We keep hearing from older customers that ordinary nail clippers won't open wide enough for a thick toenail, and that their thumbs give out before the nail does. I'd like us to make a large pocket nail clipper with a nail file built in. It should take a nail 2.5 mm thick, cut at least 12 mm across in one bite, and put 300 N on the nail for no more than 55 N of thumb. The file should also have something fine enough to clean under the nail, and it has to stay where you set it.

It lives in wash bags and on key rings. Put away, it has to go into a pocket 90 mm long, 20 mm wide and 20 mm deep, weigh under 50 g, and have somewhere to thread a standard 2.4 mm ball chain. It will be used wet, dropped in drawers and rinsed under the tap, so it mustn't rust, and nothing should come off in normal use, even when someone squeezes it shut in their fist.

This is a cheap product, about 500,000 a year. We're a stamped-metal housewares maker, so shapes have to come out of dies; we can't afford a machinist's time on each piece. Assembly is bench work with simple presses, and nobody there should have to adjust anything.

---

**Where 300 N comes from**

The hard number is 300 N at the nail for 55 N of thumb. That is 5.5:1 after friction and after closing whatever spring opens the tool. Pliers are the obvious layout. In a 90 mm pocket I could put the pivot 15 mm behind the edges and the fingers 65 mm behind the pivot, which gives 4.3:1, or 69 N. A pivot 10 mm behind the edges would cure that, but pliers also need a spring to open them and a catch to hold them shut in the pocket. They lose.

So I use two levers in series: two long jaws joined at the tail, and a thumb lever that draws them together near the front through a pin. The lever has a short arm of 5.6 to 5.8 mm from pin to cam, and about 63 mm from pin to thumb, so it multiplies by nearly 11.

**Jaws that are also the spring**

A hinge and coil spring at the tail would add pieces and bench time. Two flat strips welded at the tail can bend instead. Folding both jaws from one strip would save the weld, but with an inside bend radius of 1.5 thicknesses the tail becomes 8 mm thick instead of 3.2 mm, just where the file and the folded lever must lie.

Each jaw is 1.6 mm stainless 420, 80 mm long, tapering from 16 mm to 13.2 mm. The jaws part 57 mm behind the edges at 4.8° each. Near the front they run level, then turn inwards by 60° into the cutting lips. The edges stand 3 mm apart and are 14 mm wide between their ground corners.

At the pin, 49 mm from the root, one jaw has a stiffness of about 3 × 200,000 × 5.1 / 49³ = 26 N/mm. I bend the jaws to stand 1.5° wider than they sit. That is 1.3 mm at the pin, so about 33 N always holds the lever in place. Sheet of 2.0 mm would nearly double the spring force and add about 7 g, which breaks the 50 g limit.

The jaws are loaded behind their edges and pass on about 0.73 of the force. So 300 N at the nail needs about 410 N, plus some 60 N to hold the springs shut: roughly 450 N on the pin and 490 N under the cam. At the root the bending stress is (450 × 49 − 300 × 57) / 5.96 = 830 MPa. Hardened 420 yields at about 1,500 MPa, takes an edge of about 53 HRC and resists bathroom damp.

Both jaws are the same piece, so one progressive die makes a million a year. That die wants the pin hole one thickness clear of the lip's bend, and the hole starts 1.6 mm behind it. The lip carries 0.2 mm of stock for grinding. The pair is welded while soft, hardened as one, and then has both edges ground in one holding to a 40° wedge. The edges therefore line up without fitting.

**Getting the lever on, and keeping it on**

A cross pin through a drilled shank would hold the lever, but it costs a drilled hole and another piece. I cut a hook-shaped notch in the pin instead, and give the lever's forked nose a crossbar that lies in it. The notch enters from the front at 55°, rising, then turns upright into a round seat.

Squeezed shut in a fist, the jaws let the crossbar drop about 2.5 mm. It must drop just over 3 mm to pass under the hook's lip, so it stays on. At assembly a press bows the jaws that little bit further.

The pin is 4.4 mm wire, cold headed, with the notch cut in one broach stroke. Behind the notch 1.75 mm of steel remains. At 450 N the nominal stress there is 80 MPa of tension plus 460 MPa of bending. The seat's curve raises that locally to an estimated 1,000 MPa or so, against a yield of about 1,500 MPa. But a thumb that presses on at 60 N after the cut can put up to 60 × 63 / 5.8 = 650 N on the pin, or some 1,450 MPa at the seat. That is too close for an estimate: the peak has to be worked out at that load before release, and the pin thickened if it yields. The 8.2 mm head lies flat on the level part of the lower jaw, with the line of pull inside its rim.

**The lever and its cam**

The lever is 1.8 mm stainless 420. Its nose lies flat on the upper jaw and the handle rises at 38°. The cam is a teardrop pressed down out of the sheet, so it needs no extra piece. Its R2.5 face starts 5.6 mm behind the crossbar. A shorter arm would give more force, but the window between crossbar and cam has to swing over the pin's top, whose farthest corner is 3.3 mm from the crossbar.

The crossbar is 1.7 mm thick, coined round from the web. The pin loads it over 4.3 mm of a 5 mm span: 320 N·mm on 0.48 mm³, or 670 MPa even with its ends taken as free.

For the pocket, the lever flips over the pin and turns half a turn with it. The handle then lies along the body, its end sprung down on the rivet at the tail. At 66.5 mm the handle stops just short of the tail's end.

**File and chain**

Teeth pressed into the lever would be free, but the lever's end is 9.6 mm wide and cannot clean under a nail. A separate 0.6 mm stainless blade turns at the tail and ends in a hooked point thinned to 0.3 mm. Its eye is bowed 0.2 mm like a spring washer, and the rivet presses it down by 0.08 mm. I expect about 90 N there and 2 N of drag at the point, enough to hold it at any angle.

Rolled to a set height, the rivet could lose all of that squeeze to the strips' thickness tolerances: at about 0.04 mm for each jaw and 0.02 mm for the file, they can take 0.10 mm. So a stepped anvil stands on the upper jaw beside the file's eye and holds the rivet's upper rim 0.72 mm off the jaw, while the press rolls the lower rim tight. The jaws' thickness then drops out, for the cost of the anvil.

The rivet is a brass tube with a 4 mm bore, so it takes the chain as well. Rolling its second rim from 4.8 mm out to 6.2 mm stretches the outside by 29%. That calls for annealed brass; hardened steel would split. Nickel plating covers the brass. No piece is bought in.

**Assembly**

1. Weld the jaws, harden, brush and grind them.
2. Lay the file on the upper jaw, teeth up. Push the rivet through, set the stepped anvil over its upper rim and roll its lower rim tight against the lower jaw.
3. Push the pin up from below, notch to the front.
4. Bow the jaws in a press, slide the crossbar into the notch with the handle pointing forward, release, and swing the lever over.

**Check against the brief**

- Nail of 2.5 mm: met, 3 mm between the edges.
- Cut of 12 mm: met, 14 mm.
- 300 N for 55 N of thumb: to be tested. Without friction it takes 450 × 5.8 / 63 = 41 N; with a friction of 0.15 I estimate 47 N. That suits a greased cam; at about 0.35 the sum reaches 55 N, and steel rinsed dry can exceed that. Cam and jaw need a finish that stays below it, still to be chosen.
- Pocket of 90 × 20 × 20 mm: met, 80 × 16 × 17.4 mm folded, from the pin's head to the top of the cam.
- Under 50 g: met, 44 g.
- Ball chain of 2.4 mm: met, 4 mm bore; with a chain fitted, the folded lever rests on it and stands a little higher at the tail, still within 20 mm.
- File stays put and cleans under the nail: to be tested; for staying put, see the bench line below.
- Nothing comes off when squeezed: shown only with the jaws just shut, by 0.6 mm; a very hard grip, which bows them further, is to be tested, and the hook's lip must reach further down if the crossbar gets to it.
- No rust: to be tested.
- No adjusting at the bench: met for the edges, which are ground as a pair; to be tested for the file's drag. With the jaws' thickness out of it, the thinnest file strip leaves 0.08 − 0.02 = 0.06 mm of squeeze, or about 1.5 N at the point, but the depth of the bow and the thickness of the rim under the anvil still count. Before release, the drag has to be measured on files from the thinnest and thickest coils, with the shallowest and deepest bows and the thinnest and thickest rims.
- Shapes out of dies: met but for the pin's notch, one broach stroke, and the edges, ground in one holding; neither needs a machinist.
- Cheap: not costed; strip, dies, hardening, grinding and bench time have to be priced at 500,000 a year.

The weak spots are my own trades. With friction and the jaws' spring counted, 300 N for 47 N is only 6.4:1, so a dry, rough cam can take the thumb past 55 N, which stays open until its finish is settled. The pin has 1.6 mm of play in its 6 mm holes, so it is loose to the touch. Pressed hard past closing, at an estimated 60 N, the lever springs down onto the rivet, which then takes the extra load.

design.py (build123d, millimetres) builds the pieces and their assembly, and ends with product, the parts list, where each made piece names the folder of its shop programs. Its other words: bodies: what moves as one, the first standing still; joins: how the copies of a body hold; joints: a tree, each at 0 in the pose drawn; holds_by: the pair that keeps a setting, or hand, or load; stops: copies that meet at the end of a range; followers: pushed along until they touch; order: each copy with the way it comes from, and how far; show: about six seconds of the product at work; stands: false if it is held, hung or bolted down; set: formed after fitting; limbs: a latch, tab or flap that bends as part of its piece; yearly: how many are made in a year; spec: the ratings, loads, sizes and flows of such a product; turn: leaves its place by turning.

FILE: design.py
"""Compound-lever nail clipper with a swing-out file."""
from math import atan, degrees, radians, sin, tan

from build123d import *


JAW_SHEET, LEVER_SHEET = 1.6, 1.8  # coiled strip

# Jaw: x runs from the cutting edge to the tail, z = 0 is where the two tails meet
JAW_LENGTH, JAW_FRONT, JAW_TAIL = 80, 16, 13.2
TAIL_CROWN, TAIL_CORNER = 1.3, 2
ROOT_X, ROOT_RADIUS, SPREAD = 57, 6, 4.8  # the jaws part here, each by this angle
LAND_X = 12.5  # from here to the lip the jaw is level: a flat seat for the pin's head and the lever's nose
PRELOAD = 1.5  # degrees that a free jaw stands wider
GAP, LIP_ANGLE, LIP_RADIUS = 3, 60, 2.4
WEDGE, EDGE_STOCK = 40, 0.2  # the edge is ground upright in front and bevelled inside, which takes this stock off its height
EDGE_WIDTH = 14  # between the ground corners
HOLE_X, PIN_HOLE = 7.4, 6
RIVET_X, RIVET_HOLE = 74.7, 5

# Pin
PIN_D, PIN_ROUND = 4.4, 0.4
HOOK_CROWN = 2.2  # from the crossbar's axis to the pin's top
HEAD_D, HEAD_HEIGHT, HEAD_ROUND = 8.2, 1.4, 0.2
NOTCH_WIDTH, NOTCH_DROP, NOTCH_ANGLE = 1.9, 1.4, 55  # down from the seat, then out: the hook keeps the lever with the jaws shut
SEAT_X = -0.5  # the seat lies ahead of the axis, which leaves the hook a thick back

# Lever: the origin is the corner between nose and handle, z halves the bend
LEVER_BEND, LEVER_RADIUS = 38, 4
NOSE_LENGTH, PRONG = 5.5, 1.8  # corner to crossbar, crossbar to front
PRONG_CORNER, SIDE_RADIUS, EDGE_ROUND = 1.2, 30, 0.4
HANDLE_LENGTH, TIP_CROWN, TIP_CORNER = 66.5, 1, 1.2
TIP_LEAN = 10  # the rim is trimmed after bending, so the end is not quite square
PRONG_WIDTH, HANDLE_WIDTH, TIP_WIDTH = 11.5, 14, 9.6
WINDOW_WIDTH, WINDOW_END, WINDOW_CORNER = 5, -0.4, 1.5
BAR_D, BAR_FLATS = 1.7, 1.5  # coined round above and below; its flash is cut off at the flats
DENT_X, DENT_DEPTH, DENT_RADIUS = 6, 0.9, 1.8  # the teardrop's narrow end
DENT_TAPER, DENT_DIVE = 20, 3  # its half angle, and the slope of its floor
HEEL_X, HEEL_RADIUS, HEEL_ANGLE = 5.6, 2.5, 30  # from the crossbar to the lug's cam face, which is straight across and behind the window

# File: the origin is the rivet's axis, x runs to the point
FILE_SHEET, FILE_EYE, FILE_LENGTH, FILE_SWING = 0.6, 9, 55, 34
SHOULDER_X, SHOULDER_WIDTH, HOOK_RADIUS = 45, 7.2, 9.5
POINT_Y, POINT_ROUND, POINT_THICK = 0.1, 0.25, 0.3
TEETH_X, TEETH, TOOTH_PITCH, TOOTH_ANGLE = 12, 40, 0.8, 60
GROOVE_WIDTH, GROOVE_DEPTHS = 0.25, (0.12, 0.1)  # overcut and upcut, depths
BOW, DRAG = 0.2, 0.08  # the eye is bowed like a spring washer and drawn free; the rivet presses it down by DRAG, with 90 N

# Rivet
RIVET_D, RIVET_BORE = 4.8, 4
RIM_D, RIM_HEIGHT, RIM_ROUND = 6.2, 0.6, 0.5
GRIP = 2 * JAW_SHEET + FILE_SHEET + BOW - DRAG

# Use
STROKE, STORED, FLIP = 23.5, 146.8, 191  # lever angles: edges shut, folded onto the rivet, flipped over until it shuts the jaws
FLEX = 3.8  # degrees that the jaws spring together at the pin when the lever is fitted; their edges meet at CLOSE
SQUEEZE = 3.2  # the crossbar enters the notch this far below its seat
NAIL, THUMB = 300, 50  # newtons at the edges and on the lever's end

LAND_Z = (ROOT_X - LAND_X) * tan(radians(SPREAD))
KNEE_X = (LAND_Z - GAP / 2 + EDGE_STOCK) / tan(radians(LIP_ANGLE))
HANDLE = Plane(Rot(0, -LEVER_BEND / 2, 0))
NOSE = Plane(Rot(0, LEVER_BEND / 2, 0) * Pos(-NOSE_LENGTH, 0, 0))  # its origin is on the crossbar's axis
PIN_X = HOLE_X + (PIN_HOLE - PIN_D) / 2 - HEAD_ROUND  # the thumb's push draws the loose pin to the rear of its holes
BAR_X, BAR_Z = PIN_X + SEAT_X, LAND_Z + JAW_SHEET + LEVER_SHEET / 2
HOOK_Z = LAND_Z + JAW_SHEET + BAR_Z  # the crossbar's height over the head sets the open gap
SEAT_Z = HOOK_Z + (BAR_D - NOTCH_WIDTH) / 2
MIDDLE = HEAD_HEIGHT + JAW_SHEET + LAND_Z
FILE_PLACE = Location((RIVET_X, 0, MIDDLE + JAW_SHEET), (0, 0, 180 + FILE_SWING))
BLADE = FILE_PLACE * Pos(RIM_D, 0, FILE_SHEET / 2)  # the root of the file's blade
CLOSE = 2 * degrees(atan(GAP / 2 / ROOT_X))  # the flex of one jaw against the other that shuts the edges


def crowned_strip(half, length, corner):
    """A symmetric outline through the points of one side, closed by an arc at x = length."""
    with BuildSketch(mode=Mode.PRIVATE) as strip:
        with BuildLine():
            sides = Polyline(*[(x, -y) for x, y in half[::-1]], *half)
            ThreePointArc(sides @ 1, (length, 0), sides @ 0)
        make_face()
        fillet(strip.vertices().group_by(Axis.X)[-1], corner)
    return strip.sketch


def jaw_outline():
    return crowned_strip([(0, JAW_FRONT / 2), (JAW_LENGTH - TAIL_CROWN, JAW_TAIL / 2)], JAW_LENGTH, TAIL_CORNER)


def make_jaw():
    with BuildPart() as jaw:
        with BuildSketch(Plane.XZ):
            with BuildLine():
                stock = -JAW_SHEET, LAND_Z - (KNEE_X + JAW_SHEET) * tan(radians(LIP_ANGLE))
                FilletPolyline(stock, (KNEE_X, LAND_Z), (LAND_X, LAND_Z), (ROOT_X, 0), (JAW_LENGTH, 0),
                               radius=[LIP_RADIUS, ROOT_RADIUS, ROOT_RADIUS + JAW_SHEET])
                offset(amount=JAW_SHEET, side=Side.LEFT)
            make_face()
            with Locations(Location((0, GAP / 2), 90 - WEDGE)):
                Rectangle(GAP, GAP, align=(Align.CENTER, Align.MAX), mode=Mode.SUBTRACT)
        extrude(amount=JAW_FRONT, both=True)
        with BuildSketch() as plan:
            add(jaw_outline())
            chamfer(plan.vertices().group_by(Axis.X)[0], (JAW_FRONT - EDGE_WIDTH) / 2)
            with Locations((RIVET_X, 0)):
                Circle(RIVET_HOLE / 2, mode=Mode.SUBTRACT)
            with Locations((HOLE_X, 0)):
                Circle(PIN_HOLE / 2, mode=Mode.SUBTRACT)
        extrude(amount=2 * LAND_Z, mode=Mode.INTERSECT)
    return jaw.part


def pin_section():
    """Half of the headed pin; the origin is the middle of the head's bearing face."""
    with BuildSketch(mode=Mode.PRIVATE) as half:
        Rectangle(HEAD_D / 2, HEAD_HEIGHT, align=(Align.MIN, Align.MAX))
        Rectangle(PIN_D / 2, HOOK_Z + HOOK_CROWN, align=Align.MIN)
        fillet(half.vertices().filter_by_position(Axis.Y, 0, HEAD_ROUND), HEAD_ROUND)
        ends = half.vertices().filter_by(lambda v: v.X > 0).sort_by(Axis.Y)
        fillet([ends[0], ends[-1]], PIN_ROUND)
    return half.sketch


def notch_section():
    with BuildSketch(mode=Mode.PRIVATE) as notch:
        with Locations(Location((SEAT_X, SEAT_Z - NOTCH_DROP), NOTCH_ANGLE)):
            SlotCenterPoint((-PIN_D / 2, 0), (0, 0), NOTCH_WIDTH)
        SlotCenterPoint((SEAT_X, SEAT_Z - NOTCH_DROP / 2), (SEAT_X, SEAT_Z), NOTCH_WIDTH)
    return notch.sketch


def make_pin():
    with BuildPart() as pin:
        with BuildSketch(Plane.XZ):
            add(pin_section())
        revolve(axis=Axis.Z)
        with BuildSketch(Plane.XZ):
            add(notch_section())
        extrude(amount=PIN_D, both=True, mode=Mode.SUBTRACT)
    return pin.part


def teardrop(wall):
    """The dent in the lever; with a wall, the cam lug that it raises below. The heel's profile forms the floor of both."""
    centre = HANDLE.location * Pos(DENT_X, 0, LEVER_SHEET / 2 - DENT_DEPTH + DENT_RADIUS)
    plane = Plane(centre * Rot(0, DENT_TAPER + DENT_DIVE, 0) * Rot(90, 0, 0))
    with BuildPart() as drop:
        with BuildSketch(plane):
            with BuildLine():
                end = CenterArc((0, 0), DENT_RADIUS + wall, 0, 90 - DENT_TAPER)
                flank = PolarLine(end @ 1, 2 * DENT_X, 180 - DENT_TAPER)
                Polyline(flank @ 1, ((flank @ 1).X, 0), end @ 0)
            make_face()
        revolve(axis=Axis(plane.origin, plane.x_dir))
        with BuildSketch(Plane(NOSE.location * Rot(90, 0, 0))):
            with BuildLine():
                heel = JernArc((HEEL_X, LEVER_SHEET / 2 - wall), (1, 0), HEEL_RADIUS - LEVER_SHEET + wall, HEEL_ANGLE)
                ramp = PolarLine(heel @ 1, 2 * DENT_X, HEEL_ANGLE)
                Polyline(ramp @ 1, (0, HANDLE_WIDTH), (0, (heel @ 0).Y), heel @ 0)
            make_face()
        extrude(amount=HANDLE_WIDTH, both=True, mode=Mode.INTERSECT)
        if wall:
            split(bisect_by=HANDLE.offset(LEVER_SHEET / 2), keep=Keep.BOTTOM)
    return drop.part


def lever_form(margin=0):
    """The strip as the form die leaves it: nose bent, teardrop pressed."""
    with BuildPart() as form:
        with BuildSketch(Plane.XZ):
            with BuildLine():
                front, back = NOSE.from_local_coords((-PRONG - margin, 0)), HANDLE.from_local_coords((HANDLE_LENGTH + LEVER_SHEET + margin, 0))
                FilletPolyline((front.X, front.Z), (0, 0), (back.X, back.Z), radius=LEVER_RADIUS + LEVER_SHEET / 2)
            trace(line_width=LEVER_SHEET)
        extrude(amount=HANDLE_WIDTH, both=True)
        add(teardrop(LEVER_SHEET))
        add(teardrop(0), mode=Mode.SUBTRACT)
    return form.part


def lever_outline():
    """The flat lever; x runs from the bend to the tip."""
    half = [(-NOSE_LENGTH - PRONG, PRONG_WIDTH / 2), (0, HANDLE_WIDTH / 2), (HANDLE_LENGTH - TIP_CROWN, TIP_WIDTH / 2)]
    with BuildSketch(mode=Mode.PRIVATE) as plan:
        add(crowned_strip(half, HANDLE_LENGTH, TIP_CORNER))
        fillet(plan.vertices().filter_by_position(Axis.X, -1, 1), SIDE_RADIUS)
    return plan.sketch


def crossbar():
    with BuildPart() as bar:
        with BuildSketch(Plane.XZ.shift_origin(NOSE.origin)):
            Circle(BAR_D / 2)
            Rectangle(BAR_FLATS, LEVER_SHEET, mode=Mode.INTERSECT)
        extrude(amount=WINDOW_WIDTH / 2, both=True)
    return bar.part


def make_lever():
    with BuildPart() as lever:
        add(lever_form())
        with BuildSketch(HANDLE):
            add(lever_outline())
        extrude(amount=HANDLE_WIDTH, dir=HANDLE.z_dir.rotate(Axis.Y, TIP_LEAN), both=True, mode=Mode.INTERSECT)
        fillet(lever.faces().sort_by(Axis.X)[0].edges().sort_by(SortBy.LENGTH)[:2], PRONG_CORNER)
        fillet([edge for face in lever.faces().filter_by(HANDLE) for edge in face.edges() if abs(edge.center().Y) > TIP_WIDTH / 2], EDGE_ROUND)
        with BuildSketch() as window:
            with Locations((WINDOW_END, 0)):
                Rectangle(2 * NOSE_LENGTH, WINDOW_WIDTH, align=(Align.MAX, Align.CENTER))
            fillet(window.vertices(), WINDOW_CORNER)
        extrude(amount=NOSE_LENGTH, both=True, mode=Mode.SUBTRACT)
        add(crossbar())
    return lever.part


def file_outline():
    eye, shoulder, point = FILE_EYE / 2, SHOULDER_WIDTH / 2, (FILE_LENGTH, POINT_Y)
    with BuildSketch(mode=Mode.PRIVATE) as plan:
        with BuildLine():
            ThreePointArc((0, eye), (-eye, 0), (0, -eye))
            back = Line((0, -eye), (SHOULDER_X, -shoulder))
            TangentArc(back @ 1, point, tangent=back % 1)
            RadiusArc(point, (SHOULDER_X, shoulder), HOOK_RADIUS)
            Line((SHOULDER_X, shoulder), (0, eye))
        make_face()
        fillet(plan.vertices().sort_by(Axis.X)[-1], POINT_ROUND)
    return plan.sketch


def file_cuts():
    """What the coining die sinks: a wedge that thins the point from below, and two crossed rows of vee grooves."""
    with BuildPart() as wedge:
        with BuildSketch(Plane.XZ):
            Polygon((SHOULDER_X, 0), (FILE_LENGTH + 1, 0), (FILE_LENGTH, FILE_SHEET - POINT_THICK), align=None)
        extrude(amount=FILE_EYE / 2, both=True)
    cuts = [wedge.part]
    for side, depth in zip((1, -1), GROOVE_DEPTHS):
        with BuildPart() as groove:
            with BuildSketch(Plane.YZ.rotated((0, 0, side * TOOTH_ANGLE))):
                Polygon((0, -depth), (GROOVE_WIDTH, depth), (-GROOVE_WIDTH, depth), align=None)
            extrude(amount=FILE_EYE / 2 / sin(radians(TOOTH_ANGLE)) + GROOVE_WIDTH, both=True)
        cuts.append([Pos(TEETH_X + k * TOOTH_PITCH, 0, FILE_SHEET) * groove.part for k in range(TEETH)])
    return cuts


def file_form(margin=0):
    """The strip, flat but for the bow across the eye."""
    eye = FILE_EYE / 2
    with BuildPart() as form:
        with BuildSketch(Plane.XZ):
            with BuildLine():
                for z in (0, FILE_SHEET):
                    ThreePointArc((-eye, z), (0, z + BOW), (eye, z))
                for start, end in ((-eye, -eye - margin - 1), (eye, FILE_LENGTH + margin)):
                    Polyline((start, 0), (end, 0), (end, FILE_SHEET), (start, FILE_SHEET))
            make_face()
        extrude(amount=FILE_EYE + margin, both=True)
    return form.part


def make_file():
    with BuildPart() as file:
        add(file_form())
        with BuildSketch():
            add(file_outline())
            Circle(RIVET_HOLE / 2, mode=Mode.SUBTRACT)
        extrude(amount=FILE_SHEET + 2 * BOW, mode=Mode.INTERSECT)
        for cut in file_cuts():
            add(cut, mode=Mode.SUBTRACT)
    return file.part


def make_rivet():
    with BuildPart() as rivet:
        with BuildSketch(Plane.XZ) as wall:
            with Locations((RIVET_BORE / 2, 0)):
                Rectangle((RIM_D - RIVET_BORE) / 2, GRIP + 2 * RIM_HEIGHT, align=(Align.MIN, Align.CENTER))
            fillet(wall.vertices(), RIM_ROUND)
            with Locations((RIVET_D / 2, 0)):
                Rectangle(RIM_D, GRIP, align=(Align.MIN, Align.CENTER), mode=Mode.SUBTRACT)
        revolve(axis=Axis.Z)
    return rivet.part


if __name__ == "__main__":
    jaw = make_jaw()
    assembly = Compound(children=[
        Location((0, 0, MIDDLE)) * jaw,  # Jaw-1
        Location((0, 0, MIDDLE), (180, 0, 0)) * jaw,  # Jaw-2
        Location((PIN_X, 0, HEAD_HEIGHT)) * make_pin(),  # Pin-1
        Location((BAR_X, 0, MIDDLE + BAR_Z)) * NOSE.location.inverse() * make_lever(),  # Lever-1
        FILE_PLACE * make_file(),  # File-1
        Location((RIVET_X, 0, MIDDLE - JAW_SHEET + GRIP / 2)) * make_rivet(),  # Rivet-1
    ])

product = {
    "name": "Nail clipper",
    "yearly": 500000,
    "pieces": {
        "Jaw": {"folder": "jaw", "material": "stainless steel 420", "finish": "brushed stainless steel"},
        "Lever": {"folder": "lever", "material": "stainless steel 420", "finish": "brushed stainless steel"},
        "Pin": {"folder": "pin", "material": "stainless steel 420", "finish": "polished stainless steel"},
        "File": {"folder": "file", "material": "stainless steel 420", "finish": "stainless steel"},
        "Rivet": {"folder": "rivet", "material": "brass C260", "finish": "nickel", "set": True},
    },
    "bodies": {"body": ["Jaw-1", "Jaw-2", "Rivet-1"], "pin": ["Pin-1"], "lever": ["Lever-1"], "file": ["File-1"]},
    "joins": [
        ["Jaw-1", "Jaw-2", "weld"],  # a spot weld, 6 across, midway between root and rivet, made while the jaws are soft
        ["Rivet-1", "Jaw-2", "stake"],  # its lower rim is rolled over, not upset
    ],
    "joints": [
        {"name": "swivel", "type": "hinge", "on": "body", "moves": "pin", "at": [PIN_X, 0, MIDDLE], "axis": [0, 0, 1], "holds_by": ["Pin-1", "Jaw-2"]},
        {"name": "lever", "type": "hinge", "on": "pin", "moves": "lever", "at": [BAR_X, 0, MIDDLE + BAR_Z], "axis": [0, 1, 0], "range": [-FLIP, STROKE], "holds_by": ["Lever-1", "jaw"]},
        {"name": "file", "type": "hinge", "on": "body", "moves": "file", "at": [RIVET_X, 0, MIDDLE], "axis": [0, 0, 1], "holds_by": ["Rivet-1", "File-1"]},
    ],
    "limbs": [
        {"name": "jaw", "of": "Jaw-1", "box": [[-1, -JAW_FRONT, -1], [ROOT_X, JAW_FRONT, 2 * LAND_Z]], "at": [ROOT_X, 0, MIDDLE], "axis": [0, -1, 0], "range": [0, FLEX]},
        {"name": "blade", "of": "File-1", "box": [[RIM_D, -FILE_EYE, -1], [FILE_LENGTH + 1, FILE_EYE, 1]], "at": BLADE.position, "axis": -BLADE.y_axis.direction, "range": [0, SPREAD]},
    ],
    "followers": [
        {"joint": "jaw", "between": ["jaw", "Lever-1"], "toward": -1},
        {"joint": "blade", "between": ["blade", "jaw"], "toward": -1},
    ],
    # Pressed on past this stop, jaws and lever spring until the lever's end lands on the rivet, which limits the load
    "stops": [{"joint": "lever", "at": STROKE, "between": ["jaw", "Jaw-2"]}],
    "order": [
        {"put": ["Jaw-2"]},
        {"put": ["Jaw-1"], "from": [0, 0, 1], "travel": 10},  # the pair is welded, hardened and ground at this point
        {"put": ["File-1"], "from": [0, 0, 1], "travel": 10},
        {"put": ["Rivet-1"], "from": [0, 0, 1], "travel": 10},
        {"put": ["Pin-1"], "from": [0, 0, -1], "travel": 20},
        # A press shuts the jaws and bows each 0.3 further; the crossbar goes in with the handle pointing forward, which is then swung over
        {"put": ["Lever-1"], "turn": {"at": [BAR_X, 0, MIDDLE + BAR_Z], "axis": [0, 1, 0], "angle": -180},
         "path": [[0, 0, -NOTCH_DROP], [(NOTCH_DROP - SQUEEZE) / tan(radians(NOTCH_ANGLE)), 0, NOTCH_DROP - SQUEEZE], [-20, 0, 0]]},
    ],
    "show": [
        *[{"move": {"lever": angle}, "seconds": 0.6} for angle in (STROKE, 0, STROKE, 0)],
        {"move": {"file": 180 - FILE_SWING}, "seconds": 0.9},
        {"move": {"file": -FILE_SWING}, "seconds": 1},
        {"move": {"lever": -STORED}, "seconds": 1},
        {"move": {"swivel": 180}, "seconds": 1},
    ],
    "stands": False,
    "spec": {
        "size": [JAW_LENGTH, None, None],
        "grams": 44,
        "work": [{"drive": "lever", "by": "finger", "out": "jaw", "travel": CLOSE, "newtons": NAIL * ROOT_X}],
        "loads": [{"joint": "lever", "newtons": THUMB}],
    },
}
